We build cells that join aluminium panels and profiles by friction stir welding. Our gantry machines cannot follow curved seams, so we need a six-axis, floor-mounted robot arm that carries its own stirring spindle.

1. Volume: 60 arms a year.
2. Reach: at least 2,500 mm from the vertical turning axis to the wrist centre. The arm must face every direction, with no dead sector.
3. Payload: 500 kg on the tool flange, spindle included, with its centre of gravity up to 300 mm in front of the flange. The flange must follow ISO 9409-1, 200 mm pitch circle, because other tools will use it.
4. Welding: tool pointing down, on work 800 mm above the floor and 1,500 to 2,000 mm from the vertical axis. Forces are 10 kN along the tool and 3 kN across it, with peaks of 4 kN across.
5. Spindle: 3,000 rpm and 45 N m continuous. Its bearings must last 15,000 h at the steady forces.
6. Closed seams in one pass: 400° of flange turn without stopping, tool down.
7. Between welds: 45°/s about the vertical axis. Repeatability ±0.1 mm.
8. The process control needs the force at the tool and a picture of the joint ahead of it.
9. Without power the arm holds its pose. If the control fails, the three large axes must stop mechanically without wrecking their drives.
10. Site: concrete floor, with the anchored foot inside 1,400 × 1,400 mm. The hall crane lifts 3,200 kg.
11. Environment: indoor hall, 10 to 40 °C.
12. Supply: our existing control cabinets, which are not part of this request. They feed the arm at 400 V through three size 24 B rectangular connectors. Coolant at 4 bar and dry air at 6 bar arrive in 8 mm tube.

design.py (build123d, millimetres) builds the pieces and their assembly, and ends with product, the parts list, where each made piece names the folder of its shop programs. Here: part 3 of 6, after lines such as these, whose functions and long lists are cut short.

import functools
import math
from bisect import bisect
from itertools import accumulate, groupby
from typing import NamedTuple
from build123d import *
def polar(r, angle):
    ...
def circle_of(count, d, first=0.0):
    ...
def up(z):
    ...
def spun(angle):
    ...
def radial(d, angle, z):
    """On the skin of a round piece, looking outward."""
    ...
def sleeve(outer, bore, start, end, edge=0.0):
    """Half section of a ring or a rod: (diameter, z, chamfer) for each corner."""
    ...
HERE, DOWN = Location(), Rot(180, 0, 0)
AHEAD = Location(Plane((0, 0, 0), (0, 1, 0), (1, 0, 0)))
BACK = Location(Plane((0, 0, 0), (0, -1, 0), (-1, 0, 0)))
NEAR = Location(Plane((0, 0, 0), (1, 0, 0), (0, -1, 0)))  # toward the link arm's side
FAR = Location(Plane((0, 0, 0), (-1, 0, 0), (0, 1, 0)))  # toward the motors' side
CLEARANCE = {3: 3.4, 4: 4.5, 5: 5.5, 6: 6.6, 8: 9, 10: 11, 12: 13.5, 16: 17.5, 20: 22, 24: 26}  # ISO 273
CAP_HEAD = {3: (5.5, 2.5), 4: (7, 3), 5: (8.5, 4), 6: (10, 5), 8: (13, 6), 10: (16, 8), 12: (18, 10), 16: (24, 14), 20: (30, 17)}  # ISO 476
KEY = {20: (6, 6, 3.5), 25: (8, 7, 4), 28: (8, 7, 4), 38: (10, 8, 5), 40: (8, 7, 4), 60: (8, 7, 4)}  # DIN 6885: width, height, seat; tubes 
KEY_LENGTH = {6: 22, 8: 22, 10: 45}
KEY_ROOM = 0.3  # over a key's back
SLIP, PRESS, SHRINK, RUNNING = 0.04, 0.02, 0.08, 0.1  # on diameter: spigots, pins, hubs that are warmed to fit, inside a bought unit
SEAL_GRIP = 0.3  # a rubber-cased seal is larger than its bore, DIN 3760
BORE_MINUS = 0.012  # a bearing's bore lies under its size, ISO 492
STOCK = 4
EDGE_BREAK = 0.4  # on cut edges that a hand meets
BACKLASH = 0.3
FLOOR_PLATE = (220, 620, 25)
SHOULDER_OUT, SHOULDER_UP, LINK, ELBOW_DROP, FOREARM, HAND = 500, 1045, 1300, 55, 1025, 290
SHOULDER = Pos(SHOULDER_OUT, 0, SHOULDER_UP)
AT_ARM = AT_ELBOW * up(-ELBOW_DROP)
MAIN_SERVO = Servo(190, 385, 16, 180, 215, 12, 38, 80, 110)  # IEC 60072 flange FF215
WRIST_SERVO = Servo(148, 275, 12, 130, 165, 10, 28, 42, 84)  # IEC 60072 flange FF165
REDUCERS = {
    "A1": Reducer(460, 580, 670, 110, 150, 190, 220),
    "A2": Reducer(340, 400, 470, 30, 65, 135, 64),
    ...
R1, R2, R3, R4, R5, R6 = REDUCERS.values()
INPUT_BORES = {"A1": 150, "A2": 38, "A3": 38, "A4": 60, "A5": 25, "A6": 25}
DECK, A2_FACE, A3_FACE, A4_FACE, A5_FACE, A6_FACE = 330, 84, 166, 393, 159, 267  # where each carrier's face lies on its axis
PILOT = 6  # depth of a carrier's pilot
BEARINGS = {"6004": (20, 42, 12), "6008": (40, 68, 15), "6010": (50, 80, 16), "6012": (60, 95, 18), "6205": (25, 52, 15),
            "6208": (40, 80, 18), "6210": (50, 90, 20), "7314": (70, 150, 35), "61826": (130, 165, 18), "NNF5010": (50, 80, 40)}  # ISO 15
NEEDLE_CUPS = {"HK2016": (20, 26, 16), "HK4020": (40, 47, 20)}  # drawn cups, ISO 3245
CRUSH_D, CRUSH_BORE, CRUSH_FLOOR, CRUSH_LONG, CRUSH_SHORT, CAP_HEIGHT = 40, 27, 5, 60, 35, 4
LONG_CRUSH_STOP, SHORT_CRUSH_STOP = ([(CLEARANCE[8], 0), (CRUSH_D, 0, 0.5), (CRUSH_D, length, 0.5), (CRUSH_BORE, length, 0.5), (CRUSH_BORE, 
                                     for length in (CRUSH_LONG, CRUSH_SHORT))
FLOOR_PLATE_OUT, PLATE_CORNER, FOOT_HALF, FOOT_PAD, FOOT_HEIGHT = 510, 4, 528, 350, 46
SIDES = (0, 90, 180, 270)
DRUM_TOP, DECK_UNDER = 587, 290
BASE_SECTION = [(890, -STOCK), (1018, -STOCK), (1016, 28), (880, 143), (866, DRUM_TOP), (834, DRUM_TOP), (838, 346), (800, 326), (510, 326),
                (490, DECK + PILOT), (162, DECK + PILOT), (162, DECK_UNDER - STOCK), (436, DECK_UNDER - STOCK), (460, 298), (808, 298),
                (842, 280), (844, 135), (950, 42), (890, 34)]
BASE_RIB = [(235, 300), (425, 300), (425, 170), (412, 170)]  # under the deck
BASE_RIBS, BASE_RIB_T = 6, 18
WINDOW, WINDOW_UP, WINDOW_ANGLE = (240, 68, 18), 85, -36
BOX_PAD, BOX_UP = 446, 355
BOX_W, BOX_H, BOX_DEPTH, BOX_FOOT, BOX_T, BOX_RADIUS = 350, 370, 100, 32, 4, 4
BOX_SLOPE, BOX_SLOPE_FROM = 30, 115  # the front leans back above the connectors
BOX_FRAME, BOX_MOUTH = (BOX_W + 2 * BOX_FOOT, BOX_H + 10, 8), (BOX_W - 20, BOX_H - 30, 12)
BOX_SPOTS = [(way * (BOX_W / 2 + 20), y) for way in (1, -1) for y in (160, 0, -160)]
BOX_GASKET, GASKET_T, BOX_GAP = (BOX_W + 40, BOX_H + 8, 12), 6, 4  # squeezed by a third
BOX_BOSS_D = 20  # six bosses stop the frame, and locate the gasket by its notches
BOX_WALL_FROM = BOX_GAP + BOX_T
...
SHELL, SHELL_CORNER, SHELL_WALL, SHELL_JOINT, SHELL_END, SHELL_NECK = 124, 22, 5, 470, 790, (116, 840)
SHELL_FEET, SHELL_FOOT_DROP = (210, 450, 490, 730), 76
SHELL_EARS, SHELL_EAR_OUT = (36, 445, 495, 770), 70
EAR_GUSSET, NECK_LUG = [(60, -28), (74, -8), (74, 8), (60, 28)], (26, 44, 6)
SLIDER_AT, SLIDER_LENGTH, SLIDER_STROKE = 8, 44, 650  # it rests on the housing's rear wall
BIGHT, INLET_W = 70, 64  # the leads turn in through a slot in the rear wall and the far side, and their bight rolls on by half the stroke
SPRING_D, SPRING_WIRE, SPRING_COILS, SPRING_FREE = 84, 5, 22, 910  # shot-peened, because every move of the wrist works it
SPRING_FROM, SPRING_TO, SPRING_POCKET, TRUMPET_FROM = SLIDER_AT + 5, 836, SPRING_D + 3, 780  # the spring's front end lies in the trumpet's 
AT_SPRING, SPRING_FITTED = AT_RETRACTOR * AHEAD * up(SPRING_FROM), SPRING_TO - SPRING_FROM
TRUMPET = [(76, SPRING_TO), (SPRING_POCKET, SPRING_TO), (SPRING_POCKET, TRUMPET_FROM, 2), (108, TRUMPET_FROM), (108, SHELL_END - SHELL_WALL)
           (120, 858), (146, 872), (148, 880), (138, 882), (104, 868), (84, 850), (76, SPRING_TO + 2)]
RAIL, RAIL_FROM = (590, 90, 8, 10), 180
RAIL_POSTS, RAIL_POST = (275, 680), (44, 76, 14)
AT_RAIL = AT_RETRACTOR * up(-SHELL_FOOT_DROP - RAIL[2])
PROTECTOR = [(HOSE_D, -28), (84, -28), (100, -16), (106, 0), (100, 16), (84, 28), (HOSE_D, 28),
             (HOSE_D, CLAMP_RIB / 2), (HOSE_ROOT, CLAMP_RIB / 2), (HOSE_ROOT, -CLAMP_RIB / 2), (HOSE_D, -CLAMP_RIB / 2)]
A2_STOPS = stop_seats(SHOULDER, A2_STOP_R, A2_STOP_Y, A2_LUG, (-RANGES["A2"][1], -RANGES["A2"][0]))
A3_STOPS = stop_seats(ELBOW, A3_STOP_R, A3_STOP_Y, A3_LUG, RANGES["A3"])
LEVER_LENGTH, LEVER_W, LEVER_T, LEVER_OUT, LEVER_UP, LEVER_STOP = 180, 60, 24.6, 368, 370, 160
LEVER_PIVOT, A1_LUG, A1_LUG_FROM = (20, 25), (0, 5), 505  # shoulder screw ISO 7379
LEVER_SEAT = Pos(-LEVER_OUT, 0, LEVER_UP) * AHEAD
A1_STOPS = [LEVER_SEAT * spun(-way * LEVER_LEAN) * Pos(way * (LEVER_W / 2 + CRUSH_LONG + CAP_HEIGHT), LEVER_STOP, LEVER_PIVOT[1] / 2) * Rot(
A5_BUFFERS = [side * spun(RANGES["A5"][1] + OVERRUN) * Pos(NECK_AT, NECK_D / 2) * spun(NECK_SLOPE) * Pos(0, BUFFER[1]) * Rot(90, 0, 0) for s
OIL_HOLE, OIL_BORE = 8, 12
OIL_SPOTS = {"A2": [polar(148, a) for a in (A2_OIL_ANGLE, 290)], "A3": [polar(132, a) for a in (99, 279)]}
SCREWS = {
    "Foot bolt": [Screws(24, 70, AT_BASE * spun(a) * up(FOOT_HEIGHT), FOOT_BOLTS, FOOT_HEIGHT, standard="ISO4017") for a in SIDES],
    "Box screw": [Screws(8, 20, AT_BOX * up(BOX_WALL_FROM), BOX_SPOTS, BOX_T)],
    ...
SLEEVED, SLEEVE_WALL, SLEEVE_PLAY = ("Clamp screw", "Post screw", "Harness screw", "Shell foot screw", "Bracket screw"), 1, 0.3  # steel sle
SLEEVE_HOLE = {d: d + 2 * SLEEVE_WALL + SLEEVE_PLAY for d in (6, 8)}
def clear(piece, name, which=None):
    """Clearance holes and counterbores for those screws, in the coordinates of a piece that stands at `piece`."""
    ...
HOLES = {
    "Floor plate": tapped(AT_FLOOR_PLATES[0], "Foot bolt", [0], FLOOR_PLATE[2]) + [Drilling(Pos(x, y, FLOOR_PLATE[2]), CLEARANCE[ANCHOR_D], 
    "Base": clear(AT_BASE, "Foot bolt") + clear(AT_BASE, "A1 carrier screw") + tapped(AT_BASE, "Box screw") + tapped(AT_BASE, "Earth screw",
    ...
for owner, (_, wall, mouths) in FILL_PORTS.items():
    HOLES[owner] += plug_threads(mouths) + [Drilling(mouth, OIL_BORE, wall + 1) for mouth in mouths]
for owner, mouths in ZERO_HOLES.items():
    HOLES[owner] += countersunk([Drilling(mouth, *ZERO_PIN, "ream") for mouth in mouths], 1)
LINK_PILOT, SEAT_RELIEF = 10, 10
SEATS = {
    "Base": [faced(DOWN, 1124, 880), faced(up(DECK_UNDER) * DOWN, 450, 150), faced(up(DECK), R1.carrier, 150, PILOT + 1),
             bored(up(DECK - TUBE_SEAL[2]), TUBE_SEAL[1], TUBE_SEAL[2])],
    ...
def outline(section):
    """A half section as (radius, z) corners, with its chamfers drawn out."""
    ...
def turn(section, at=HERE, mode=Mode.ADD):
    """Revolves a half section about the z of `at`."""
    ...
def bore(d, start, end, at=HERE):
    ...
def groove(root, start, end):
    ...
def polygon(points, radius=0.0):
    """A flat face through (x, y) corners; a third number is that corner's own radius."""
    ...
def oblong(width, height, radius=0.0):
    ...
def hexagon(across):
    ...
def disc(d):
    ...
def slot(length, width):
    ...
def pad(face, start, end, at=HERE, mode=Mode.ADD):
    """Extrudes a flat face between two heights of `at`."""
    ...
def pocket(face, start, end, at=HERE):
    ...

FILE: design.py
def hole_section(hole):
    """A drilled hole ends in the drill's point; under a thread or a reamed length the core hole runs on."""
    if hole.kind == "counterbore":
        return sleeve(hole.d, 0, -hole.depth, 0)
    d, depth = core_hole(hole)
    step = [(d, -hole.depth), (hole.d, -hole.depth)] if d != hole.d else []
    mouth = [(hole.d, (hole.d - hole.sink) / 2), (hole.sink, 0)] if hole.sink else [(hole.d, 0)]
    return [(0, -depth - 0.3 * d), (d, -depth), *step, *mouth, (0, 0)]


def core_hole(hole):
    """Diameter and depth of what is drilled first."""
    if hole.kind == "tap":
        return hole.d - hole.pitch, hole.depth + 3 * hole.pitch
    if hole.kind == "ream":
        return round(hole.d) - 0.25, hole.depth + 0.5
    return hole.d, hole.depth


def cut_all(sections):
    tools = [Solid.revolve(Face(Wire.make_polygon([(r, 0, z) for r, z in outline(section)])), 360, Axis.Z).moved(at) for section, at in sections]
    add(tools, mode=Mode.SUBTRACT)


def drill(holes):
    cut_all((hole_section(hole), hole.at) for hole in holes)


def machine(seats):
    cut_all((sleeve(seat.outer, seat.inner, 0, seat.height), seat.at) for seat in seats)


def break_edges(piece):
    """Chamfers the outline of a plate on both its faces."""
    faces = piece.faces().sort_by(Axis.Z)
    chamfer(faces[0].outer_wire().edges() + faces[-1].outer_wire().edges(), EDGE_BREAK)


def break_rims(piece, places):
    """Chamfers the outer edge of the machined face at each of those places."""
    for place in places:
        level = piece.faces().filter_by(Plane(place)).filter_by(lambda face: abs(Plane(place).to_local_coords(face.center()).Z) < 0.01)
        chamfer(level.sort_by_distance(place.position)[0].outer_wire().edges(), EDGE_BREAK)


def keyseat(d, z):
    width, height, depth = KEY[d]
    pocket(slot(KEY_LENGTH[width], width), -depth, 1, radial(d, 0, z))


def keyway_top(d):
    width, height, depth = KEY[d]
    return d / 2 - depth + height + KEY_ROOM


def keyway(d, start, end):
    pocket(oblong(keyway_top(d), KEY[d][0]), start, end, Pos(keyway_top(d) / 2, 0))


def fitted_key(d, z):
    width, height, depth = KEY[d]
    pad(slot(KEY_LENGTH[width], width), -depth, height - depth, radial(d, 0, z))


def gap_flank(module, teeth):
    """(radius, angle from the gap's middle) along an involute flank of 20 degrees, from the root to just past the tip."""
    pitch = module * teeth / 2
    base, root = pitch * math.cos(math.radians(20)), pitch - 1.25 * module

    def involute(r):
        angle = math.acos(min(base / r, 1))
        return math.tan(angle) - angle

    def trochoid(r):
        """Left by the corner of the hob's tooth."""
        return (0.33 * module + abs(pitch * math.acos(root / r) - math.sqrt(r * r - root * root))) / pitch

    half = math.pi / 2 / teeth + BACKLASH / 4 / pitch
    foot = [(r, min(trochoid(r), half + involute(r) - involute(pitch))) for r in (root, pitch - 1.15 * module, pitch - 0.95 * module)]
    flank = [(r, half + involute(r) - involute(pitch)) for r in (pitch + module * k for k in (-0.6, 0, 0.55, 1.1))]
    return [(r, math.degrees(angle)) for r, angle in foot + flank]


def gap_wire(left, right):
    return Wire([Edge.make_spline(left), Edge.make_line(left[-1], right[-1]), Edge.make_spline(right[::-1]), Edge.make_line(right[0], left[0])])


def cut_teeth(gear):
    flanks = [[Vector(*polar(r, way * a), gear.start - 1) for r, a in gap_flank(gear.module, gear.teeth)] for way in (1, -1)]
    gap = Solid.extrude(Face(gap_wire(*flanks)), (0, 0, gear.end - gear.start + 2))
    with PolarLocations(0, gear.teeth, 180 / gear.teeth):
        add(gap, mode=Mode.SUBTRACT)


def section(x, y0, y1, z0, z1, n, mid):
    """The outline across X at x: y0 to y1 wide at height mid, z0 to z1 high. n: 2 an ellipse, 6 nearly square, above and below."""
    y, half, edges = (y0 + y1) / 2, (y1 - y0) / 2, []
    for high, power in zip((z1 - mid, z0 - mid), n):
        turns = [k * math.pi / 400 for k in range(401)]
        rise = [abs(math.sin(t)) ** (2 / power) if 0 < k < 400 else 0 for k, t in enumerate(turns)]
        fine = [Vector(x, y + half * math.copysign(abs(math.cos(t)) ** (2 / power), math.cos(t)), mid + high * r) for t, r in zip(turns, rise)]
        run = [0, *accumulate((b - a).length for a, b in zip(fine, fine[1:]))]
        spots = [(bisect(run, s := run[-1] * k / 12) - 1, s) for k in range(1, 12)]
        points = [fine[0], *(fine[i] + (fine[i + 1] - fine[i]) * ((s - run[i]) / (run[i + 1] - run[i])) for i, s in spots), fine[-1]]
        ways = [Vector(0, 0, way * high).normalized() * (run[-1] / 12) for way in (1, -1)]
        edges.append(Edge.make_spline(points, ways, parameters=list(range(13)), scale=False))
    return Wire(edges)


def barrel_end(row, depth):
    """Rows that close a body with a barrel about z."""
    x, y0, y1, z0, z1, n, mid = row
    y, out = (y0 + y1) / 2, []
    for f in (1, 0.99, 0.97, 0.93, 0.87, 0.8, 0.7, 0.6, 0.5, 0.4, 0.3, 0.2, 0.12):
        fz = 1 - (1 - f) ** 4 * 1.3
        out.append((x - depth * (1 - math.sqrt(1 - f * f)), y + (y0 - y) * f, y + (y1 - y) * f, mid + (z0 - mid) * fz, mid + (z1 - mid) * fz, n, mid))
    return out


def even(rows, count):
    """Rows at even steps, on curves that pass through the given ones and never overshoot them."""
    flat = [(*r[:5], *(r[5] if isinstance(r[5], tuple) else (r[5], r[5])), r[6]) for r in rows]
    steps = [math.hypot(b[0] - a[0], max(abs(v - u) for u, v in zip(a[1:5], b[1:5]))) for a, b in zip(flat, flat[1:])]
    rates = [[(v - u) / h for u, v in zip(a, b)] for a, b, h in zip(flat, flat[1:], steps)]
    slopes = [rates[0], *([2 * p * q / (p + q) if p * q > 0 else 0 for p, q in zip(a, b)] for a, b in zip(rates, rates[1:])), rates[-1]]
    out = []
    for i in range(count):
        s, k = i * sum(steps) / (count - 1), 0
        while k < len(steps) - 1 and s > steps[k]:
            s, k = s - steps[k], k + 1
        t, h = s / steps[k], steps[k]
        r = [(1 + 2 * t) * (1 - t) ** 2 * a + t * (1 - t) ** 2 * h * p + t * t * (3 - 2 * t) * b + t * t * (t - 1) * h * q
             for a, b, p, q in zip(flat[k], flat[k + 1], slopes[k], slopes[k + 1])]
        out.append((*r[:5], (r[5], r[6]), r[7]))
    return out


def body(rows, wall=0.0, barrel=0.0, count=16, at=Plane.XY):
    """A smooth solid along X through rows (x, y0, y1, z0, z1, n, mid); with wall, the room inside it. barrel rounds its far end."""
    if wall:
        near = [(rows[max(k - 1, 0)], rows[min(k + 1, len(rows) - 1)]) for k in range(len(rows))]
        rows = [[r[0], *(r[i] + wall * math.hypot(1, (b[i] - a[i]) / (b[0] - a[0])) * (1 if i % 2 else -1) for i in range(1, 5)), *r[5:]] for r, (a, b) in zip(rows, near)]
        rows[0][0] -= 1
        rows[-1][0] += -wall if barrel else 1
    if barrel:
        rows = [*rows[:-1], *barrel_end(rows[-1], barrel - wall)]
    return Solid.make_loft([section(*r).moved(at.location) for r in even(rows, count)])


# ================================================================ castings
def clamp_pad(at, width, depth):
    pad(oblong(PAD_LENGTH, width, 10), -depth, 0, at)


def reducer_room(size, face, mouth):
    """The cored room for a reducer's case, with stock on its seat and pilot."""
    seat, pilot = face + size.flange_to, size.body - 2 * STOCK
    return [(0, mouth - 1), (size.flange + 10, mouth - 1), (size.flange + 8, seat - STOCK), (pilot, seat - STOCK), (pilot, seat + LINK_PILOT),
            (size.body + 8, seat + LINK_PILOT), (size.body + 6, face + size.length + 5, 3), (0, face + size.length + 5)]


def seat_relief(size, seat, mouth):
    """The cored groove round a reducer's seat, in which cutter and wheel run out."""
    return [(size.flange - SEAT_RELIEF, mouth - 1), (size.flange + 14, mouth - 1), (size.flange + SEAT_RELIEF, seat + 4, 2), (size.flange - SEAT_RELIEF, seat + 4, 2)]


def stop_lug(lug, inner, outer, stop=0):
    """Each flank lies square to the stop that it meets, which stands `stop` high on its seat."""
    middle, half = lug
    low, high = ([tuple(Vector(r, -way * stop).rotate(Axis.Z, middle + way * half))[:2] for r in (inner, outer)] for way in (-1, 1))
    return polygon([*low, polar(math.hypot(outer, stop), middle), *high[::-1]], 3)


@functools.cache
def base_casting():
    rear = up(BOX_UP) * BACK
    with BuildPart() as box_pad:
        pad(oblong(BOX_FRAME[0] + 6, BOX_FRAME[1], 12), 360, BOX_PAD, rear)
        pocket(oblong(*BOX_MOUTH), 360, BOX_PAD, rear)
        for x, y in BOX_SPOTS:
            turn([(0, 0), (BOX_BOSS_D, 0), (BOX_BOSS_D - 1, BOX_GAP), (0, BOX_GAP)], rear * Pos(x, y, BOX_PAD))
        bore(856, 0, DRUM_TOP)
    with BuildPart() as stop_bosses:
        turn([(0, -64), (80, -64), (LEVER_W, 0), (0, 0)], LEVER_SEAT)
        for seat, way in zip(A1_STOPS, (1, -1)):
            pad(oblong(90, 50, 8), -55, 0, seat * Pos(-20 * way, 0))
        turn(sleeve(850, 0, 0, DRUM_TOP), mode=Mode.INTERSECT)
    with BuildPart() as casting:
        turn(BASE_SECTION)
        add([box_pad.part, stop_bosses.part])
        for angle in SIDES:
            pad(oblong(FOOT_HALF - 456, FOOT_PAD, 12), -STOCK, FOOT_HEIGHT, spun(angle) * Pos((FOOT_HALF + 456) / 2, 0))
        for k in range(BASE_RIBS):
            pad(polygon(BASE_RIB), -BASE_RIB_T / 2, BASE_RIB_T / 2, spun(30 + 360 * k / BASE_RIBS) * NEAR)
        pocket(oblong(*WINDOW), 380, 520, spun(WINDOW_ANGLE) * up(WINDOW_UP) * AHEAD)
        wall, start, end = WAY_COLLAR
        pad(oblong(BOX_WAY[0] + 2 * wall, BOX_WAY[1] + 2 * wall, BOX_WAY[2] + wall), start, end, up(BOX_WAY_UP) * BACK)
        pocket(oblong(*BOX_WAY), 380, BOX_PAD, up(BOX_WAY_UP) * BACK)
        pad(oblong(MEDIA_PLATE[0] + 8, MEDIA_PLATE[1] + 8, 10), -32, 0, MEDIA_PAD)
        pocket(oblong(*MEDIA_WAY), -50, 0, MEDIA_PAD)
    return casting.part


def horn_section(y, radius, drop, front, inset=0):
    """The column seen along A2: a round housing, with flanks that run down to the turntable."""
    centre, r, z = Vector(SHOULDER_OUT, SHOULDER_UP - drop), radius - inset, HORN_FOOT + 1.5 * inset
    feet, touch = [Vector(front, z), Vector(HORN_BACK + 1.5 * inset, z)], []
    for foot, way in zip(feet, (1, -1)):
        away = foot - centre
        touch.append(centre + Vector(*polar(r, math.degrees(math.atan2(away.Y, away.X) + way * math.acos(r / away.length)))))
    edges = [Edge.make_line(feet[1], feet[0]), Edge.make_line(feet[0], touch[0]), Edge.make_three_point_arc(touch[0], centre + Vector(0, r), touch[1]),
             Edge.make_line(touch[1], feet[1])]
    return Face(Wire(edges)).moved(NEAR * up(-y))


def spine_section(z, x, y, thickness):
    run = Vector(*SPINE_FRONT) - Vector(x, y)
    return slot(run.length + thickness, thickness).moved(Pos(x + run.X / 2, y + run.Y / 2, z) * spun(math.degrees(math.atan2(run.Y, run.X))))


@functools.cache
def column_casting():
    with BuildPart() as stop_webs:
        for seat, way in zip(A2_STOPS, (1, -1)):
            pad(polygon(STOP_WEB, 2), *sorted(way * (y - A2_STOP_Y) for y in (STOP_RIB_Y[0] - 2, STOP_RIB_Y[1] + 2)), seat * Rot(90, 0, 0))
        fillet(stop_webs.faces().filter_by(Axis.Y).edges(), 1.5)
    with BuildPart() as casting:
        loft([horn_section(*row) for row in HORN])
        loft([spine_section(*row) for row in SPINE])
        turn(COLUMN_DISC)
        pad(stop_lug(A1_LUG, 310, LEVER_OUT + 16), A1_LUG_FROM, HORN_FOOT)
        turn(TOWER_SECTION, TOWER)
        turn([(0, PIVOT_BOSS[1]), (PIVOT_BOSS[0], PIVOT_BOSS[1], 6), (PIVOT_BOSS[0], PIVOT_BOSS[2] - 8), (62, PIVOT_BOSS[2] - 4), (60, PIVOT_BOSS[2] + STOCK),
              (0, PIVOT_BOSS[2] + STOCK)], PIVOT)
        pad(polygon(STOP_RIB, 6), *STOP_RIB_Y, SHOULDER * NEAR)
        add(stop_webs.part)
        for seat, way in zip(A2_STOPS, (1, -1)):
            pad(polygon(STOP_POST, 2), *sorted(way * y for y in (STOP_RIB_Y[1] - A2_STOP_Y, 23)), seat * Rot(90, 0, 0))
        turn([(0, -26), (44, -26), (BREATHER_BOSS, 0), (BREATHER_BOSS - 1, STOCK), (0, STOCK)], BREATHER)
        pad(oblong(180, WIDE + 6, 10), -27, 0, COLUMN_CLAMP * Pos(28, 0))
        pad(oblong(*RDC_PAD_SIZE), -20, STOCK, RDC_PAD)
        loft([horn_section(*row, HORN_WALL) for row in HORN_ROOM], mode=Mode.SUBTRACT)
        bore(A2_MOUTH, 150, 250, SHOULDER * FAR)
        bore(MAIN_SERVO.spigot - 2 * STOCK, 0, 100, SHOULDER * NEAR)
        bore(72, CEILING - 1, 700, TOWER)
        bore(PIN_D - 2 * STOCK, 180, 330, PIVOT)
    return casting.part


@functools.cache
def link_arm_casting():
    elbow = up(LINK) * NEAR
    with BuildPart() as room:
        add(body(LINK_ROWS, LINK_WALL, LINK_END[0], 30, LINK_PLANE))
        pocket(oblong(600, 900), -LINK_WALL, 200, LINK_SLOPE)
    with BuildSketch() as hood:
        with BuildLine():
            Spline(HOOD)
            Polyline(HOOD[-1], (HOOD[-1][0], -80), (HOOD[0][0], -80), HOOD[0])
        make_face()
    with BuildPart() as casting:
        add(body(LINK_ROWS, 0, LINK_END[0], 30, LINK_PLANE))
        pocket(oblong(600, 900), 0, 200, LINK_SLOPE)
        for place in LINK_CLAMPS:
            clamp_pad(place, 56, 20)
        clamp_pad(HARNESS_PADS[1], 34, 22)
        add(room.part, mode=Mode.SUBTRACT)
        pocket(hood.face(), 100, 520, NEAR)
        turn(SHOULDER_HUB, NEAR)
        turn(ELBOW_HUB, elbow)
        turn([(0, 240), (100, 240), (CLEVIS_D, 300), (CLEVIS_D, CLEVIS_FACE + 8, 6), (112, CLEVIS_FACE + 8), (100, CLEVIS_FACE), (0, CLEVIS_FACE)], CRANK_PIN)
        turn([(0, CLEVIS_FACE), (100, CLEVIS_FACE), (112, CLEVIS_FACE + 8), (124, 500), (0, 500)], CRANK_PIN, Mode.SUBTRACT)
        pocket(polygon(CLEVIS_SWEEP, 20), BALANCE_Y - CLEVIS_GAP / 2, BALANCE_Y + CLEVIS_GAP / 2, CRANK_PIN)
        clamp_pad(HARNESS_PADS[0], 28, 108)
        pad(stop_lug(A2_LUG, 242, A2_STOP_R + 24, CRUSH_LONG + CAP_HEIGHT), SHOULDER_HUB[0][1], 146, NEAR)
        pad(stop_lug(A3_LUG, 205, A3_STOP_R + 22, CRUSH_SHORT + CAP_HEIGHT), ELBOW_HUB[0][1], 250, elbow)
        for size, face, hub, at in ((R2, A2_FACE, SHOULDER_HUB, NEAR), (R3, A3_FACE, ELBOW_HUB, elbow)):
            turn(reducer_room(size, face, hub[0][1]), at, Mode.SUBTRACT)
            turn(seat_relief(size, face + size.flange_to, hub[0][1]), at, Mode.SUBTRACT)
        turn([(0, 220), (80, 220), (80, 250), (50, 266), (0, 266)], CRANK_PIN, Mode.SUBTRACT)  # cores out the clevis's foot
        bore(PIN_D - 6, 292, CLEVIS_FACE + 1, CRANK_PIN)
        pocket(slot(*HARNESS_WAY), 18, 260, HARNESS_PADS[1] * up(HARNESS_UP) * Rot(90, 0, 0))
    return casting.part

@functools.cache
def forearm_casting():
    with BuildPart() as room:
        add(body(ARM_ROWS, ARM_WALL))
        for start, end in ((-ARM_REAR - 10, -ARM_REAR + 26), (-BULKHEAD[0], -BULKHEAD[1]), (ARM_FRONT - 36, ARM_FRONT + 10)):  # rear wall, bulkhead, front flange
            pocket(oblong(600, 700), start, end, AHEAD)
        bore(380, A3_WALL - 2, 200, ELBOW * NEAR)  # wall for the A3 carrier's screws
    with BuildPart() as boss_room:
        turn(ARM_BOSS_ROOM, ELBOW * NEAR)
        pocket(oblong(600, 700), BULKHEAD[1], 400, BACK)
    with BuildPart() as stop_bosses:
        for seat, way in zip(A3_STOPS, (1, -1)):
            turn(A3_STOP_BOSS, seat)
            for shape, span in ((A3_STOP_NECK, (0, A3_STOP_WEB_Y[0])), (A3_STOP_WEB, A3_STOP_WEB_Y)):
                pad(polygon(shape, 3), *sorted(-way * y for y in span), seat * Rot(90, 0, 0))
    with BuildPart() as casting:
        add(body(ARM_ROWS))
        turn(ARM_BOSS, ELBOW * NEAR)
        add(stop_bosses.part)
        clamp_pad(LEDGE_CLAMP * Pos(0, 32), WIDE + 70, 26)
        clamp_pad(LEDGE_HARNESS * Pos(0, 27), 122, 48)
        for x, depth in zip(RAIL_POSTS, (80, 130)):
            pad(oblong(*RAIL_POST), -depth, 0, AT_ARM.inverse() * AT_RAIL * Pos(x, 0))
        turn([(0, -14), (48, -14), (ARM_PLUG_BOSS, 0), (ARM_PLUG_BOSS - 1, STOCK), (0, STOCK)], ARM_PLUG)
        add(room.part, mode=Mode.SUBTRACT)
        add(boss_room.part, mode=Mode.SUBTRACT)
        bore(GEAR_MOUTH[0], ARM_REAR - 27, ARM_REAR + 10, BACK)
        pocket(slot(GEAR_MOUTH[2], GEAR_MOUTH[1]), ARM_REAR - 27, ARM_REAR + 10, BACK * spun(90))
        pad(slot(2 * MOTOR_PITCH + BULKHEAD_HUB[0], BULKHEAD_HUB[0]), BULKHEAD_HUB[1], BULKHEAD[1] + 1, BACK * spun(90))
        bore(A4_SEAL[1] - 2 * STOCK, BULKHEAD_HUB[1] - 1, BULKHEAD[0] + 1, BACK)
        for axis in PINION_AXES:
            bore(80 - 2 * STOCK, BULKHEAD[0] - 19, BULKHEAD[0] + 1, axis)
        bore(R4.body - 2 * STOCK, ARM_FRONT - 37, ARM_FRONT + 10, AHEAD)
    return casting.part


def cheek_outline(inset=0.0):
    """Two round ends with a slight waist between them; A5 is at the origin."""
    a, b = CHEEK_FRONT + CHEEK_WAIST, CHEEK_REAR + CHEEK_WAIST
    x = (b * b - a * a - CHEEK_LENGTH ** 2) / (2 * CHEEK_LENGTH)
    waist, rear = Vector(x, math.sqrt(a * a - x * x)), Vector(-CHEEK_LENGTH, 0)
    first, last = waist.normalized() * (CHEEK_FRONT - inset), rear + (waist - rear).normalized() * (CHEEK_REAR - inset)
    top = [first, waist + ((first + last) / 2 - waist).normalized() * (CHEEK_WAIST + inset), last]
    low = [Vector(p.X, -p.Y) for p in reversed(top)]
    arcs = [top, (top[2], rear - Vector(CHEEK_REAR - inset, 0), low[0]), low, (low[2], Vector(CHEEK_FRONT - inset, 0), top[0])]
    return Face(Wire([Edge.make_three_point_arc(*arc) for arc in arcs]))


CHEEKS = ((NEAR, NEAR_CHEEK), (FAR * spun(180), FAR_CHEEK))


@functools.cache
def wrist_fork_casting():
    a5_cross = Pos(-A5_APEX, 0, 0) * FAR
    with BuildPart() as casting:
        add(body(FORK_ROWS, count=8))
        turn(FORK_NECK, BACK)
        pad(disc(CARTRIDGE_BOSS_D), CARTRIDGE_BOSS_FROM, FAR_CHEEK[1], a5_cross)
        for side, cheek in CHEEKS:
            pocket(polygon(CROTCH_BEVEL), -FAR_CHEEK[2], FAR_CHEEK[2], side)
        rib = [(p.X, p.Z) for p in ((A5_BUFFERS[0] * Pos(x, 0)).position for x in (40, -22))]
        pad(polygon(rib + [(x, -z) for x, z in reversed(rib)]), -24, 24, NEAR)
        cut_all((sleeve(18, 0, -FORK_REAR - 10, -340), AHEAD * Pos(x, y)) for x, y in A4_CASE_SPOTS)
        for side, (inner, floor, rim) in CHEEKS:
            pad(cheek_outline(), inner, rim + STOCK, side)
            pocket(cheek_outline(CHEEK_RIM), floor + STOCK, rim + 40, side)
            pocket(cheek_outline(-4), rim + STOCK, rim + 40, side)
        turn(sleeve(192, 0, A5_FACE - STOCK, A5_FACE + 1), FAR)
        bore(CARRIER_RELIEF, A5_FACE - STOCK, A5_FACE + 2, FAR)
        turn([(0, A6_APEX - BEVEL_BACK - 14), (34, A6_APEX - BEVEL_BACK - 14), (34, A6_APEX - BEVEL_BACK), (140, A6_APEX - BEVEL_BACK, 8), (140, 410), (0, 410)], BACK, Mode.SUBTRACT)
        pocket(oblong(*GEAR_ROOM), A6_APEX - BEVEL_BACK, GEAR_ROOM_TO, Pos(0, GEAR_ROOM_Y, 0) * BACK)  # room for the bevel gears
        bore(CARTRIDGE_RELIEF, 0, GEAR_ROOM_Y + GEAR_ROOM[0] / 2, a5_cross)
        bore(CARTRIDGE_D - 2 * STOCK, 0, 200, a5_cross)
        bore(CARTRIDGE_D - 2 * STOCK, 0, 110, Pos(-A6_APEX, 0, 0) * NEAR)
        bore(SUPPORT_D - 2 * STOCK, 0, 110, NEAR)
        bore(BUSH_D - 2 * STOCK, 0, 200, FAR)
    return casting.part


@functools.cache
def swing_housing_casting():
    with BuildPart() as casting:
        turn(SWING_NECK, AHEAD)
        pocket(oblong(2 * SWING_FLAT, 300), SWING_SIDE, 130, NEAR)  # passes the near cheek
        pad(oblong(*SWING_PAD), -14, 0, SWING_PAD_AT)
        turn(SWING_DRUM, FAR)
        turn(reducer_room(R5, -A5_FACE, -SWING_DRUM[-1][1]), FAR * DOWN, Mode.SUBTRACT)
        turn([(0, -80), (CARTRIDGE_D - 2 * STOCK, -80), (CARTRIDGE_D - 2 * STOCK, -50), (172, -50, 8), (184, 60), (0, 60)], FAR, Mode.SUBTRACT)
        pocket(oblong(124, 156, 30), 0, FAR_CHEEK[1] - 30, AHEAD * Pos(12, 0))
        turn([(0, 100), (CARTRIDGE_D - 2 * STOCK, 100), (CARTRIDGE_D - 2 * STOCK, FAR_CHEEK[1] + STOCK), (CARTRIDGE_FLANGE + 2, FAR_CHEEK[1] + STOCK),
              (CARTRIDGE_FLANGE + 2, SWING_FRONT - 21), (R6.body - 2 * STOCK, SWING_FRONT - 21), (R6.body - 2 * STOCK, 230), (0, 230)], AHEAD, Mode.SUBTRACT)
    return casting.part


@functools.cache
def wrist_cover_casting():
    with BuildPart() as casting:
        loft([cheek_outline(inset).moved(up(z or -COVER_STOCK)) for z, inset in COVER_SKIN])
        loft([cheek_outline(inset).moved(up(z)) for z, inset in COVER_ROOM], mode=Mode.SUBTRACT)
    return casting.part


def make_base():
    with BuildPart() as base:
        add(base_casting())
        machine(SEATS["Base"])
        drill(HOLES["Base"])
    return base.part


def make_column():
    with BuildPart() as column:
        add(column_casting())
        machine(SEATS["Column"])
        break_rims(column, [up(SKIRT), TOWER * up(TOWER_TOP), RDC_PAD, BREATHER])
        drill(HOLES["Column"])
    return column.part


def make_link_arm():
    with BuildPart() as link:
        add(link_arm_casting())
        machine(SEATS["Link arm"])
        drill(HOLES["Link arm"])
    return link.part


def make_forearm():
    with BuildPart() as arm:
        add(forearm_casting())
        machine(SEATS["Forearm"])
        break_rims(arm, [BACK * up(ARM_REAR), AHEAD * up(ARM_FRONT), ELBOW * FAR * up(A3_PLATE_FACE), ARM_PLUG])
        drill(HOLES["Forearm"])
    return arm.part


def make_wrist_fork():
    with BuildPart() as fork:
        add(wrist_fork_casting())
        for side, (inner, floor, rim) in CHEEKS:
            pocket(cheek_outline(-2), rim, rim + STOCK + 1, side)
        machine(SEATS["Wrist fork"])
        drill(HOLES["Wrist fork"])
    return fork.part


def make_swing_housing():
    with BuildPart() as housing:
        add(swing_housing_casting())
        machine(SEATS["Swing housing"])
        break_rims(housing, [AHEAD * up(SWING_FRONT)])
        drill(HOLES["Swing housing"])
    return housing.part


def notch_outline():
    """Room for a screw's head, open to the cover's rim."""
    return slot(COVER_NOTCH + 20, COVER_NOTCH).moved(Pos(10, 0))


def make_wrist_cover():
    with BuildPart() as cover:
        add(wrist_cover_casting())
        split(bisect_by=Plane.XY)
        break_rims(cover, [HERE])
        for notch in COVER_NOTCHES:
            pocket(notch_outline(), COVER_GRIP, 50, notch)
            chamfer(cover.edges(Select.NEW), EDGE_BREAK)
        drill(HOLES["Wrist cover"])
    return cover.part


# ================================================================ base and column: made pieces
def turned(section, holes=(), grooves=()):
    """A round piece: its half section, its grooves and its holes."""
    with BuildPart() as piece:
        turn(section)
        for size in grooves:
            groove(*size)
        if holes:
            drill(holes)
    return piece.part


def make_floor_plate():
    with BuildPart() as plate:
        with BuildSketch():
            RectangleRounded(*FLOOR_PLATE[:2], PLATE_CORNER)
        extrude(amount=FLOOR_PLATE[2])
        break_edges(plate)
        drill(HOLES["Floor plate"])
    return plate.part


def box_profile(inset=0):
    """The box from its side, from the frame round bottom, front, slope and top: y, z, and the bend's radius."""
    y, radius, slope = BOX_H / 2, BOX_RADIUS + BOX_T - inset, math.radians(BOX_SLOPE)
    top = BOX_DEPTH - (y - BOX_SLOPE_FROM) * math.tan(slope)
    return [(inset - y, BOX_WALL_FROM), (inset - y, BOX_DEPTH - inset, radius), (BOX_SLOPE_FROM - inset * math.tan(slope / 2), BOX_DEPTH - inset, radius),
            (y - inset, top - inset * math.tan(math.pi / 4 - slope / 2), radius), (y - inset, BOX_WALL_FROM)]


def make_connector_box():
    with BuildPart() as box:
        pad(polygon(box_profile() + box_profile(BOX_T)[::-1]), BOX_T - BOX_W / 2, BOX_W / 2 - BOX_T, AHEAD)
        for spot in SOCKETS:
            pocket(oblong(*SOCKET_CUTOUT), BOX_DEPTH - BOX_T, BOX_DEPTH, Pos(*spot))
        drill(HOLES["Connector box"])
    return box.part


def make_box_side():
    with BuildPart() as side:
        pad(polygon(box_profile()), 0, BOX_T)
        break_edges(side)
    return side.part


def make_box_frame():
    with BuildPart() as frame:
        with BuildSketch():
            RectangleRounded(*BOX_FRAME)
            RectangleRounded(*BOX_MOUTH, mode=Mode.SUBTRACT)
        extrude(amount=BOX_T)
        break_edges(frame)
        drill(HOLES["Box frame"])
    return frame.part


def box_gasket_outline():
    with BuildSketch(mode=Mode.PRIVATE) as sketch:
        RectangleRounded(*BOX_GASKET)
        RectangleRounded(*BOX_MOUTH, mode=Mode.SUBTRACT)
        with Locations(BOX_SPOTS):
            Circle(BOX_BOSS_D / 2, mode=Mode.SUBTRACT)
    return sketch.face()


def make_box_gasket():
    with BuildPart() as gasket:
        pad(box_gasket_outline(), 0, GASKET_T)
    return gasket.part


def make_media_plate():
    with BuildPart() as plate:
        with BuildSketch():
            RectangleRounded(*MEDIA_PLATE)
            with Locations(MEDIA_SPOTS):
                Circle(MEDIA_HOLE / 2, mode=Mode.SUBTRACT)
        extrude(amount=BOX_T)
        drill(HOLES["Media plate"])
    return plate.part


def make_long_crush_stop():
    return turned(LONG_CRUSH_STOP)


def make_short_crush_stop():
    return turned(SHORT_CRUSH_STOP)


def lever_outline():
    return slot(LEVER_LENGTH + LEVER_W, LEVER_W).moved(Pos(0, LEVER_LENGTH / 2) * spun(90))


def make_stop_lever():
    with BuildPart() as lever:
        pad(lever_outline(), 0, LEVER_T)
        drill(HOLES["Stop lever"])
    return lever.part


def make_cable_tube():
    return turned(CABLE_TUBE)


def make_a1_wheel():
    with BuildPart() as wheel:
        turn(A1_WHEEL)
        cut_teeth(A1_WHEEL_TEETH)
        drill(HOLES["A1 wheel"])
    return wheel.part


def make_a1_pinion_shaft():
    with BuildPart() as shaft:
        turn(A1_PINION)
        cut_teeth(A1_PINION_TEETH)
        groove(*A1_CLIP_GROOVE)
        keyseat(38, A1_KEY)
    return shaft.part


def make_coupling():
    with BuildPart() as coupling:
        turn(COUPLING)
        keyway(38, COUPLING[0][1], COUPLING[-1][1])
        drill(HOLES["Coupling"])
    return coupling.part


def make_converter_box():
    with BuildPart() as box:
        with BuildSketch():
            RectangleRounded(*RDC_BOX[:2], RDC_CORNER)
        extrude(amount=RDC_BOX[2])
        with BuildSketch(Plane.XY.offset(RDC_FLOOR)):
            RectangleRounded(*RDC_POCKET)
        extrude(amount=RDC_BOX[2], mode=Mode.SUBTRACT)
        drill(HOLES["Converter box"])
    return box.part


def make_converter_lid():
    with BuildPart() as lid:
        with BuildSketch():
            RectangleRounded(*RDC_BOX[:2], RDC_CORNER)
        extrude(amount=RDC_LID_T)
        drill(HOLES["Converter lid"])
    return lid.part


def make_resolver_board():
    with BuildPart() as board:
        with BuildSketch():
            RectangleRounded(*BOARD[:2], BOARD_CORNER)
            with Locations(BOARD_HOLES):
                Circle(1.6, mode=Mode.SUBTRACT)
        extrude(amount=BOARD[2])
    return board.part


# ================================================================ counterbalance
def make_cylinder_eye():
    with BuildPart() as eye:
        turn(CYLINDER_EYE)
        split(bisect_by=Plane.YZ.offset(EYE_FLAT), keep=Keep.BOTTOM)
    return eye.part


def make_cylinder_barrel():
    return turned(BARREL, HOLES["Cylinder barrel"])


def manifold_outline():
    with BuildSketch(mode=Mode.PRIVATE) as sketch:
        RectangleRounded(*MANIFOLD[:2], MANIFOLD_CORNER)
        Circle(BARREL_FLANGE / 2)
        fillet(sketch.vertices().filter_by_position(Axis.Y, -BARREL_FLANGE / 2, BARREL_FLANGE / 2).filter_by(lambda corner: abs(corner.Y) > 1), 12)
    return sketch.face()


def make_manifold():
    with BuildPart() as manifold:
        pad(manifold_outline(), 0, MANIFOLD[2])
        break_edges(manifold)
        turn([*MANIFOLD_BORE, (2 * MANIFOLD[1], MANIFOLD[2]), (2 * MANIFOLD[1], 0)], mode=Mode.INTERSECT)
        machine(SEATS["Manifold"])
        drill(HOLES["Manifold"])
    return manifold.part


def make_rod_gland():
    return turned(ROD_GLAND, grooves=[GLAND_GROOVE, GLAND_CLIP_GROOVE])


def make_piston():
    return turned(PISTON, HOLES["Piston"], [PISTON_GROOVE, *GUIDE_GROOVES])


def make_piston_rod():
    with BuildPart() as rod:
        turn(PISTON_ROD)
        for root, start, end in ROD_RELIEFS:
            revolve(slot(20, end - start).moved(NEAR * Pos(root / 2 + 10, (start + end) / 2)), Axis.Z, mode=Mode.SUBTRACT)
        for flat in ROD_FLATS:
            pocket(oblong(ROD_FLAT_W, ROD_D), 0, 5, flat)
    return rod.part


def rod_eye_outline():
    with BuildSketch(mode=Mode.PRIVATE) as sketch:
        Circle(ROD_EYE_D / 2)
        Rectangle(ROD_EYE_REACH, ROD_EYE_NECK, align=(Align.MAX, Align.CENTER))
        fillet(sketch.vertices().group_by(Axis.X)[1], 14)
        fillet(sketch.vertices().group_by(Axis.X)[0], 3)
    return sketch.face()


def make_rod_eye():
    with BuildPart() as eye:
        pad(rod_eye_outline(), -ROD_EYE_W / 2, ROD_EYE_W / 2)
        Hole(EYE_BORE / 2)
        drill(HOLES["Rod eye"])
    return eye.part


def make_pivot_pin():
    return turned(PIVOT_PIN, HOLES["Pivot pin"])


def make_pin_keeper():
    return turned(PIN_KEEPER)


def make_rod_pin():
    return turned(ROD_PIN, HOLES["Rod pin"])


def make_accumulator_rest():
    with BuildPart() as rest:
        pad(oblong(36, 24), -18, 18, Pos(0, 50))
        bore(BARREL_D, -20, 20)
        bore(ACCUMULATOR_D + 0.4, -20, 20, Pos(0, ACCUMULATOR_OUT))
    return rest.part


# ================================================================ forearm and wrist: made pieces
def make_a3_motor_plate():
    return turned(A3_PLATE, HOLES["A3 motor plate"])


def make_a3_input_shaft():
    with BuildPart() as shaft:
        turn(A3_SHAFT)
        for z in A3_KEYS:
            keyseat(38, z)
    return shaft.part


def make_wrist_motor_plate():
    with BuildPart() as plate:
        with BuildSketch():
            RectangleRounded(*MOTOR_PLATE[:2], MOTOR_PLATE[3])
            with GridLocations(0, MOTOR_PITCH, 1, 3):
                Circle(WRIST_SERVO.spigot / 2, mode=Mode.SUBTRACT)
        extrude(amount=MOTOR_PLATE[2])
        break_edges(plate)
        drill(HOLES["Wrist motor plate"])
    return plate.part


def wrist_shaft(axis):
    d, hollow, start, end, keys = WRIST_SHAFTS[axis]
    with BuildPart() as shaft:
        turn([(hollow, start), (d, start, TUBE_LEAD_IN * bool(hollow)), (d, end, TUBE_LEAD_IN * bool(hollow)), (hollow, end)])
        for z in keys:
            keyseat(d, z)
        if hollow:
            groove(*CLIP_GROOVES[axis])
            drill(HOLES[f"{axis} shaft"])
    return shaft.part


def make_a4_shaft():
    return wrist_shaft("A4")


def make_a5_shaft():
    return wrist_shaft("A5")


def make_a6_shaft():
    return wrist_shaft("A6")


def keyed_gear(section, teeth, d, holes):
    with BuildPart() as gear:
        turn(section)
        cut_teeth(teeth)
        keyway(d, teeth.start, 0)
        drill(holes)
    return gear.part


def make_a4_wheel():
    return keyed_gear(A4_WHEEL, A4_WHEEL_TEETH, 60, HOLES["A4 wheel"])


def make_a5_wheel():
    return keyed_gear(A5_WHEEL, A5_WHEEL_TEETH, 40, HOLES["A5 wheel"])


def make_a4_pinion():
    return keyed_gear(A4_PINION, A4_PINION_TEETH, 28, HOLES["Motor hub"])


def make_a5_pinion():
    return keyed_gear(A5_PINION, A5_PINION_TEETH, 28, HOLES["Motor hub"])


def make_pinion_spacer():
    return turned(PINION_SPACER)


def make_long_cartridge():
    return turned(LONG_CARTRIDGE, HOLES["Long cartridge"])


def make_short_cartridge():
    return turned(SHORT_CARTRIDGE, HOLES["Short cartridge"])

def make_trunnion():
    return turned(TRUNNION, HOLES["Trunnion"])


def make_trunnion_ring():
    return turned(TRUNNION_RING)


def cross_shaft(section, reach, holes, first_key=BEVEL_KEY):
    with BuildPart() as shaft:
        turn(section)
        for z in (first_key, reach + PULLEY_KEY):
            keyseat(25, z)
        drill(holes)
    return shaft.part


def make_long_cross_shaft():
    return cross_shaft(LONG_CROSS_SHAFT, LONG_REACH, HOLES["Long cross shaft"])


def make_short_cross_shaft():
    return cross_shaft(SHORT_CROSS_SHAFT, SHORT_REACH, HOLES["Short cross shaft"])


def make_a5_input_shaft():
    return cross_shaft(A5_INPUT_SHAFT, LONG_REACH, HOLES["Long cross shaft"], A5_INPUT_KEY)


def make_long_spacer():
    return turned(LONG_SPACER)


def make_short_spacer():
    return turned(SHORT_SPACER)


def groove_side():
    """One side of a pulley's groove on +x: its bottom, both ends of the flank, and where the tip's radius meets the rim."""
    bottom, along, across = Vector(PULLEY_D / 2 - GROOVE_DEPTH, 0), Vector(*polar(1, GROOVE_FLANK)), Vector(*polar(1, GROOVE_FLANK + 90))
    low = bottom + Vector(GROOVE_ROOT, 0) + across * GROOVE_ROOT
    beside = low + across * GROOVE_TIP
    flank = along * (math.sqrt((PULLEY_D / 2 - GROOVE_TIP) ** 2 - beside.dot(across) ** 2) - beside.dot(along))
    return bottom, low, low + flank, (beside + flank).normalized() * PULLEY_D / 2


def make_pulley():
    bottom, low, high, rim = groove_side()
    with BuildSketch() as gap:
        with BuildLine():
            RadiusArc(bottom, low, GROOVE_ROOT)
            Line(low, high)
            RadiusArc(high, rim, -GROOVE_TIP)
            Polyline(rim, rim + Vector(2, 0), (rim.X + 2, 0))
            mirror(about=Plane.XZ)
        make_face()
    with BuildPart() as pulley:
        turn(PULLEY)
        with BuildSketch(Plane.XY.offset(PULLEY_FACE[0])):
            with PolarLocations(0, PULLEY_TEETH):
                add(gap.sketch)
        extrude(amount=PULLEY_FACE[1] - PULLEY_FACE[0], mode=Mode.SUBTRACT)
        keyway(25, 0, PULLEY_FACE[1])
    return pulley.part


def make_pulley_washer():
    with BuildPart() as washer:
        with BuildSketch():
            Circle(PULLEY_WASHER[0] / 2)
            Circle(CLEARANCE[8] / 2, mode=Mode.SUBTRACT)
        extrude(amount=PULLEY_WASHER[1])
    return washer.part


def make_centring_bush():
    return turned(CENTRING_BUSH)


def make_tool_flange():
    return turned(TOOL_FLANGE, HOLES["Tool flange"])


# ================================================================ spindle: made pieces
def make_spindle_adapter():
    return turned(ADAPTER, HOLES["Spindle adapter"])


def make_sensor_plate():
    with BuildPart() as plate:
        turn(SENSOR_PLATE)
        machine(SEATS["Sensor plate"])
        drill(HOLES["Sensor plate"])
    return plate.part


def make_spindle_housing():
    with BuildPart() as housing:
        turn(SPINDLE_HOUSING)
        for seat, size in HOUSING_FLATS:
            pocket(oblong(*size), 0, 10, seat)
        for seat in PORT_SEATS:
            pocket(oblong(*PORT_FLAT[:2]), 0, 10, seat)
        machine(SEATS["Spindle housing"])
        drill(HOLES["Spindle housing"])
    return housing.part


def make_cooling_jacket():
    return turned(JACKET, HOLES["Cooling jacket"], [WATER_WAY, *JACKET_GROOVES])


def make_end_shield():
    return turned(END_SHIELD, HOLES["End shield"])


def make_nose_cap():
    return turned(NOSE_CAP, HOLES["Nose cap"])


def make_spindle_shaft():
    return turned(SPINDLE_SHAFT, HOLES["Spindle shaft"], [LOCKNUT_RELIEF])


def make_tool_holder():
    return turned(TOOL_HOLDER, HOLES["Tool holder"])


def make_stirring_tool():
    with BuildPart() as tool:
        revolve(polygon([(r, z, PIN_FILLET * ((2 * r, z) == (PIN_ROOT, PIN_FROM))) for r, z in outline(STIRRING_TOOL)]).moved(NEAR), Axis.Z)
        flat = polygon([(PIN_FLAT[0], PIN_FROM, PIN_FLAT[1]), (PIN_ROOT, PIN_FROM), (PIN_ROOT, TOOL_TIP), (PIN_FLAT[0], TOOL_TIP)])
        for angle in PIN_FLAT_ANGLES:
            pocket(flat, -PIN_TIP, PIN_TIP, spun(angle) * NEAR)
        pocket(oblong(SHANK_FLAT[1], SHANK_D), 0, 5, TOOL_FLAT)
    return tool.part


def make_terminal_box():
    with BuildPart() as box:
        with BuildSketch():
            RectangleRounded(*TERMINAL_BOX[:2], BLOCK_CORNER)
        extrude(amount=TERMINAL_BOX[2])
        for size, y in TERMINAL_ROOMS:
            pocket(oblong(*size), TERMINAL_WALL, TERMINAL_BOX[2], Pos(0, y))
        pocket(oblong(*FLOOR_WINDOW), 0, TERMINAL_WALL, Pos(0, HOUSING_FROM - LEAD_WAY[2]))  # over the stator's leads and the earth lug
        drill(HOLES["Terminal box"])
    return box.part


def make_terminal_lid():
    with BuildPart() as lid:
        with BuildSketch():
            RectangleRounded(*TERMINAL_BOX[:2], BLOCK_CORNER)
        extrude(amount=TERMINAL_LID_T)
        drill(HOLES["Terminal lid"])
    return lid.part


def make_media_block():
    with BuildPart() as block:
        with BuildSketch():
            RectangleRounded(*MEDIA_BLOCK[:2], BLOCK_CORNER)
        extrude(amount=MEDIA_BLOCK[2])
        drill(HOLES["Media block"])
    return block.part


def make_port_block():
    with BuildPart() as block:
        with BuildSketch():
            RectangleRounded(*PORT_BLOCK)
        extrude(amount=PORT_BLOCK_T)
        drill(HOLES["Port block"])
    return block.part


def make_camera_bracket():
    with BuildPart() as bracket:
        with BuildSketch(Plane.XY.offset(NOSE_TO)):
            Circle(BRACKET_RING[0] / 2)
            split(bisect_by=Plane.XZ.offset(8))
            Rectangle(44, RAIL_DROP + RAIL_T, align=(Align.CENTER, Align.MAX))
            Circle(BRACKET_RING[1] / 2, mode=Mode.SUBTRACT)
        extrude(amount=BRACKET_T)
        pad(oblong(44, RAIL_T), CAMERA_AT - 24, LAMP_AT + 14, Pos(0, -RAIL_DROP - RAIL_T / 2))
        drill(HOLES["Camera bracket"])
    return bracket.part


# ================================================================ dress pack
def clamp_half(width, keep):
    with BuildPart() as half:
        turn(sleeve(CLAMP_D, 0, -width / 2, width / 2, 3), up(CLAMP_UP) * NEAR)
        pad(slot(116, width) if width == SLIM else oblong(116, width, 14), 0, CLAMP_UP + CLAMP_EAR)
        split(bisect_by=Plane.XY)
        for d, start, end in ((HOSE_ROOT, -width, width), (HOSE_D, -width, -CLAMP_RIB / 2), (HOSE_D, CLAMP_RIB / 2, width)):
            bore(d, start, end, up(CLAMP_UP) * NEAR)
        for x, y in CLAMP_SCREWS:
            turn([(0, -1), (SLEEVE_HOLE[8], -1), (SLEEVE_HOLE[8], CLAMP_UP + CLAMP_EAR), (16, CLAMP_UP + CLAMP_EAR), (16, 100), (0, 100)], Pos(x, y), Mode.SUBTRACT)
        split(bisect_by=Plane.XY.offset(CLAMP_UP), keep=keep)
    return half.part


def make_slim_clamp_saddle():
    return clamp_half(SLIM, Keep.BOTTOM)


def make_slim_clamp_cap():
    return clamp_half(SLIM, Keep.TOP)


def make_wide_clamp_saddle():
    return clamp_half(WIDE, Keep.BOTTOM)


def make_wide_clamp_cap():
    return clamp_half(WIDE, Keep.TOP)


def make_harness_clamp():
    """One of two like halves."""
    with BuildPart() as half:
        pad(slot(PAD_LENGTH, 26), 0, HARNESS_UP)
        for way in (1, -1):
            bore(CONDUIT_D - CONDUIT_SQUEEZE, -20, 20, Pos(way * CONDUIT_PITCH / 2, 0, HARNESS_UP) * NEAR)
        with Locations(HARNESS_SCREWS):
            Hole(SLEEVE_HOLE[8] / 2)
    return half.part


def make_hose_post():
    with BuildPart() as post:
        pad(oblong(116, WIDE - 8, 14), -POST_GRIP, 0)
        pocket(oblong(64, 40, 12), -WIDE, WIDE, up(-34) * NEAR)
        bore(ADAPTER_D, -WIDE, WIDE, up(-POST_OUT) * NEAR)
        with Locations(CLAMP_SCREWS):
            Hole(SLEEVE_HOLE[8] / 2)
    return post.part


@functools.cache
def retractor_housing():
    inside = SHELL - 2 * SHELL_WALL
    with BuildPart() as ears:
        pad(slot(2 * SHELL_EAR_OUT + 20, 26), -9, 9, spun(90))
        for side in (AHEAD, BACK):
            for start in (-11, 8):
                pad(polygon(EAR_GUSSET), start, start + 3, side)
    with BuildPart() as housing:
        pad(oblong(SHELL, SHELL, SHELL_CORNER), 0, SHELL_END, AHEAD)
        pad(polygon([(0, -SHELL_FOOT_DROP), (84, -SHELL_FOOT_DROP), (112, -50), (112, 50), (84, SHELL_FOOT_DROP), (0, SHELL_FOOT_DROP)]), -58, 58, NEAR)
        for x, width in ((SHELL_JOINT, 64), (SHELL_FEET[3], 48)):
            pad(oblong(width, 112, 12), -SHELL_FOOT_DROP, SHELL_FOOT_DROP, Pos(x, 0))
        pad(oblong(30, 90, 12), -SHELL_FOOT_DROP, 0, Pos(SHELL_FEET[0], 0))
        pad(oblong(SHELL_END + 16, SHELL + 8, 4), -3, 3, Pos(SHELL_END / 2 - 8, 0))
        with Locations([(x, 0) for x in SHELL_EARS]):
            add(ears.part)
        pad(oblong(*NECK_LUG), -SHELL / 2 - 4, SHELL / 2 + 4, Pos((SHELL_END + SHELL_NECK[1]) / 2, 0))
        turn(sleeve(SHELL_NECK[0], 0, SHELL_END, SHELL_NECK[1]), AHEAD)
        front_stop = SLIDER_AT + SLIDER_LENGTH + SLIDER_STROKE
        for start, end in ((SLIDER_AT, front_stop), (front_stop + 8, SHELL_END - SHELL_WALL)):
            pocket(oblong(inside, inside, SHELL_CORNER - SHELL_WALL), start, end, AHEAD)
        bore(96, SLIDER_AT, SHELL_NECK[1], AHEAD)
        pocket(slot(SLIDER_STROKE / 2 + INLET_W, INLET_W), -INLET_W / 2, SHELL, Pos(SLIDER_AT - BIGHT + SLIDER_STROKE / 4, 0) * FAR)
        drill(clear(AT_RETRACTOR, "Shell foot screw") + clear(AT_RETRACTOR, "Shell screw"))
    return housing.part


def retractor_shell(along, across):
    """The housing is parted lengthwise, and again at its middle band to fit the printer."""
    with BuildPart() as shell:
        add(retractor_housing())
        split(bisect_by=Plane.YZ.offset(SHELL_JOINT), keep=along)
        split(bisect_by=Plane.XY, keep=across)
    return shell.part


def make_rear_lower_shell():
    return retractor_shell(Keep.BOTTOM, Keep.BOTTOM)


def make_rear_upper_shell():
    return retractor_shell(Keep.BOTTOM, Keep.TOP)


def make_front_lower_shell():
    return retractor_shell(Keep.TOP, Keep.BOTTOM)


def make_front_upper_shell():
    return retractor_shell(Keep.TOP, Keep.TOP)


def make_retractor_rail():
    with BuildPart() as rail:
        with BuildSketch(Pos(RAIL_FROM + RAIL[0] / 2, 0)):
            RectangleRounded(*RAIL[:2], RAIL[3])
        extrude(amount=RAIL[2])
        break_edges(rail)
        drill(HOLES["Retractor rail"])
    return rail.part


def slit(start, end):
    """Lets a ring be wedged open to slide along the hose; it shuts with its rib in a corrugation."""
    pocket(oblong(HOSE_D, 1), start, end, Pos(HOSE_D / 2, 0))


def make_spring_seat():
    outside, corner, front = SHELL - 2 * SHELL_WALL - 0.6, SHELL_CORNER - SHELL_WALL, SLIDER_AT + SLIDER_LENGTH
    with BuildPart() as seat:
        pad(oblong(outside, outside, corner), SLIDER_AT, front)
        chamfer(seat.edges().filter_by(Plane.XY), 1)
        pocket(oblong(outside - 8, outside - 8, corner - 4), SPRING_FROM, front)
        turn(sleeve(SPRING_D + 8, SPRING_D + 2, SPRING_FROM, SPRING_FROM + 10))
        bore(HOSE_ROOT, SLIDER_AT, front)
        bore(HOSE_D, SLIDER_AT + CLAMP_RIB, front)
        slit(SLIDER_AT, front)
    return seat.part


def make_retractor_spring():
    return turned(sleeve(SPRING_D, SPRING_D - 2 * SPRING_WIRE, 0, SPRING_FITTED))


def make_trumpet():
    return turned(TRUMPET)


def make_hose_protector():
    with BuildPart() as ring:
        turn(PROTECTOR)
        slit(PROTECTOR[0][1], -PROTECTOR[0][1])
    return ring.part


# ================================================================ bought parts, drawn simply
def make_screw(name):
    size = SCREWS[name][0]
    with BuildPart() as screw:
        turn([(0, -size.length), (size.d, -size.length, 0.6), (size.d, 0), (0, 0)])
        if size.standard == "ISO4762":
            head, key = CAP_HEAD[size.d]
            turn([(0, 0), (head, 0), (head, size.d, size.d / 10), (0, size.d)])
            pocket(hexagon(key), 0.45 * size.d, size.d)
        elif size.standard == "ISO4017":
            pad(hexagon(1.5 * size.d), 0, 0.625 * size.d)
        else:
            pocket(hexagon(size.d / 2), -size.d / 2, 0)
    return screw.part


def make_limiter(name):
    size = SCREWS[name][0]
    return turned(sleeve(size.d + 2 * SLEEVE_WALL, size.d + 0.2, -size.grip, 0))


def make_nut(d, across, height):
    with BuildPart() as nut:
        pad(hexagon(across), 0, height)
        Hole(d / 2)
    return nut.part


def make_dowel(d, length):
    return turned(sleeve(d, 0, 0, length, d / 10))


def make_key(d):
    width, height, depth = KEY[d]
    with BuildPart() as key:
        pad(slot(KEY_LENGTH[width], width), -depth, height - depth)
    return key.part


def make_o_ring(inside, cord):
    with BuildPart() as ring:
        Torus((inside + cord) / 2, cord / 2)
    return ring.part


def make_seal(inside, outside, width):
    """A radial shaft seal, DIN 3760."""
    middle = (inside + outside) / 2
    return turned([(inside + 2, 0), (outside + SEAL_GRIP, 0), (outside + SEAL_GRIP, width), (outside - 4, width), (outside - 4, 3), (middle - 3, 3), (inside + 4, width - 2), (inside - 0.2, width - 3)])


def race_collars(d, length, play=0.0):
    rib = min(d / 14, 12)
    return [sleeve(d + rib + play, d - 1, length * (k - 0.1) - play / 2, length * (k + 0.1) + play / 2) for k in (0.3, 0.7)]


def make_inner_ring(number):
    inside, outside, width = BEARINGS[number]
    race = (inside + outside) / 2
    with BuildPart() as ring:
        turn(sleeve(race, inside - BORE_MINUS, 0, width, 0.6))
        for collar in race_collars(race, width):
            turn(collar)
    return ring.part


def make_outer_ring(number):
    inside, outside, width = BEARINGS[number]
    race = (inside + outside) / 2
    with BuildPart() as ring:
        turn(sleeve(outside, race + RUNNING, 0, width, 0.6))
        for collar in race_collars(race, width, RUNNING):
            turn(collar, mode=Mode.SUBTRACT)
    return ring.part


def make_needle_cup(number):
    inside, outside, width = NEEDLE_CUPS[number]
    return turned(sleeve(outside + 2 * PRESS, inside + 0.06, 0, width, 0.4))


def make_reducer_case(axis):
    size = REDUCERS[axis]
    with BuildPart() as case:
        turn(sleeve(size.body - SLIP, 0, PILOT + 3, size.length, 1))
        turn(sleeve(size.flange, 0, size.flange_from, size.flange_to, 1.5))
        if axis in ("A2", "A3", "A5"):  # closed at the back
            turn(sleeve(size.body - 4, 0, size.length, size.length + 3))
        bore(size.carrier + RUNNING, 0, size.length + 0.5)
        for collar in race_collars(size.carrier, size.length, RUNNING):
            turn(collar, mode=Mode.SUBTRACT)
        drill(HOLES[f"{axis} reducer case"])
    return case.part


def make_reducer_carrier(axis):
    size = REDUCERS[axis]
    with BuildPart() as carrier:
        turn(sleeve(size.carrier - SLIP, size.input_d + RUNNING, 0, size.length, 1))
        for collar in race_collars(size.carrier, size.length):
            turn(collar)
        for collar in race_collars(size.input_d, size.length, RUNNING):
            turn(collar, mode=Mode.SUBTRACT)
        if axis == "A4":  # seats of the middle shaft's 6008 and of its seal
            turn([(68 - PRESS, 0), (size.input_d + 4, 0), (size.input_d + 4, A4_HUB_TO), (A5_SEAL_SHOULDER, A4_HUB_TO), (A5_SEAL_SHOULDER, A5_SEAL_TO),
                  (A5_SEAL[1], A5_SEAL_TO), (A5_SEAL[1], 15, 0.5), (68 - PRESS, 15)])
        if axis == "A5":
            bore(BUSH_D + RUNNING, 0, 9)
        for x, y in OIL_SPOTS.get(axis, ()):
            bore(OIL_HOLE, 0, size.length, Pos(x, y))
            bore(PORT_SEAL_SEAT[0], 0, PORT_SEAL_SEAT[1], Pos(x, y))
        drill(HOLES[f"{axis} reducer carrier"])
    return carrier.part


def make_reducer_input(axis):
    size = REDUCERS[axis]
    with BuildPart() as gear:
        turn(sleeve(size.input_d, INPUT_BORES[axis], A4_HUB_TO + 1 if axis == "A4" else 10, size.length - 1, 1))
        for collar in race_collars(size.input_d, size.length):
            turn(collar)
        if axis == "A1":  # face and spigot for the wheel
            turn(sleeve(size.input_d, INPUT_BORES[axis], size.length - 4, size.length + 4))
            turn(sleeve(A1_WHEEL_BORE - SLIP, INPUT_BORES[axis], size.length, size.length + 14, 1))
            drill(HOLES["A1 reducer input"])
        else:
            keyway(INPUT_BORES[axis], 0, size.length)
    return gear.part


def servo_rooms(size):
    """Where the rotor, the brake and the resolver lie in a motor: diameter, from, to."""
    return (size.rotor, 42, size.length - 60 - size.brake), (size.rotor, size.length - 52 - size.brake, size.length - 52), (size.shaft + 34, size.length - 44, size.length - 18)


def servo_plugs(size):
    """Mouths of the power and the resolver socket."""
    return [Pos(size.square / 2 + 30, y, size.length - 52) * Rot(0, 90, 0) for y in (22, -22)]


def make_motor_stator(size):
    half, notch, journal = size.square / 2, size.circle / math.sqrt(8) - size.screw - 2, size.shaft + 7
    quarter = [(half, notch - 12), (half - 10, notch), (notch, notch), (notch, half - 10), (notch - 12, half)]
    fluted = polygon([tuple(Vector(x, y).rotate(Axis.Z, angle))[:2] for angle in SIDES for x, y in quarter])
    rotor, brake, resolver = servo_rooms(size)
    with BuildPart() as stator:
        pad(oblong(size.square, size.square, 12), 0, size.flange)
        turn(sleeve(size.spigot - SLIP, 0, -4, 2, 0.8))
        pad(fluted, size.flange, size.length - 24)
        loft([fluted.moved(up(size.length - 24)), fluted.scale(0.8).moved(up(size.length))], ruled=True)
        if size.square == MAIN_SERVO.square:  # cap over the shaft's end, by which the axis is turned without power
            turn(sleeve(30, 0, size.length - 2, size.length + 18, 2))
        for plug, d in zip(servo_plugs(size), (34, 26)):
            turn([(0, -32), (d - 6, -32), (d - 6, -20), (d, -20), (d, 0, 2), (0, 0)], plug)
        bore(journal + RUNNING, -4, size.length - 14)
        bore(journal + 10 + RUNNING, 16 - RUNNING / 2, 24 + RUNNING / 2)
        bore(rotor[0] + 2, rotor[1] - 2, rotor[2] + 2)
        bore(*brake)
        bore(*resolver)
        with Locations(circle_of(4, size.circle, 45)):
            Hole(CLEARANCE[size.screw] / 2)
    return stator.part
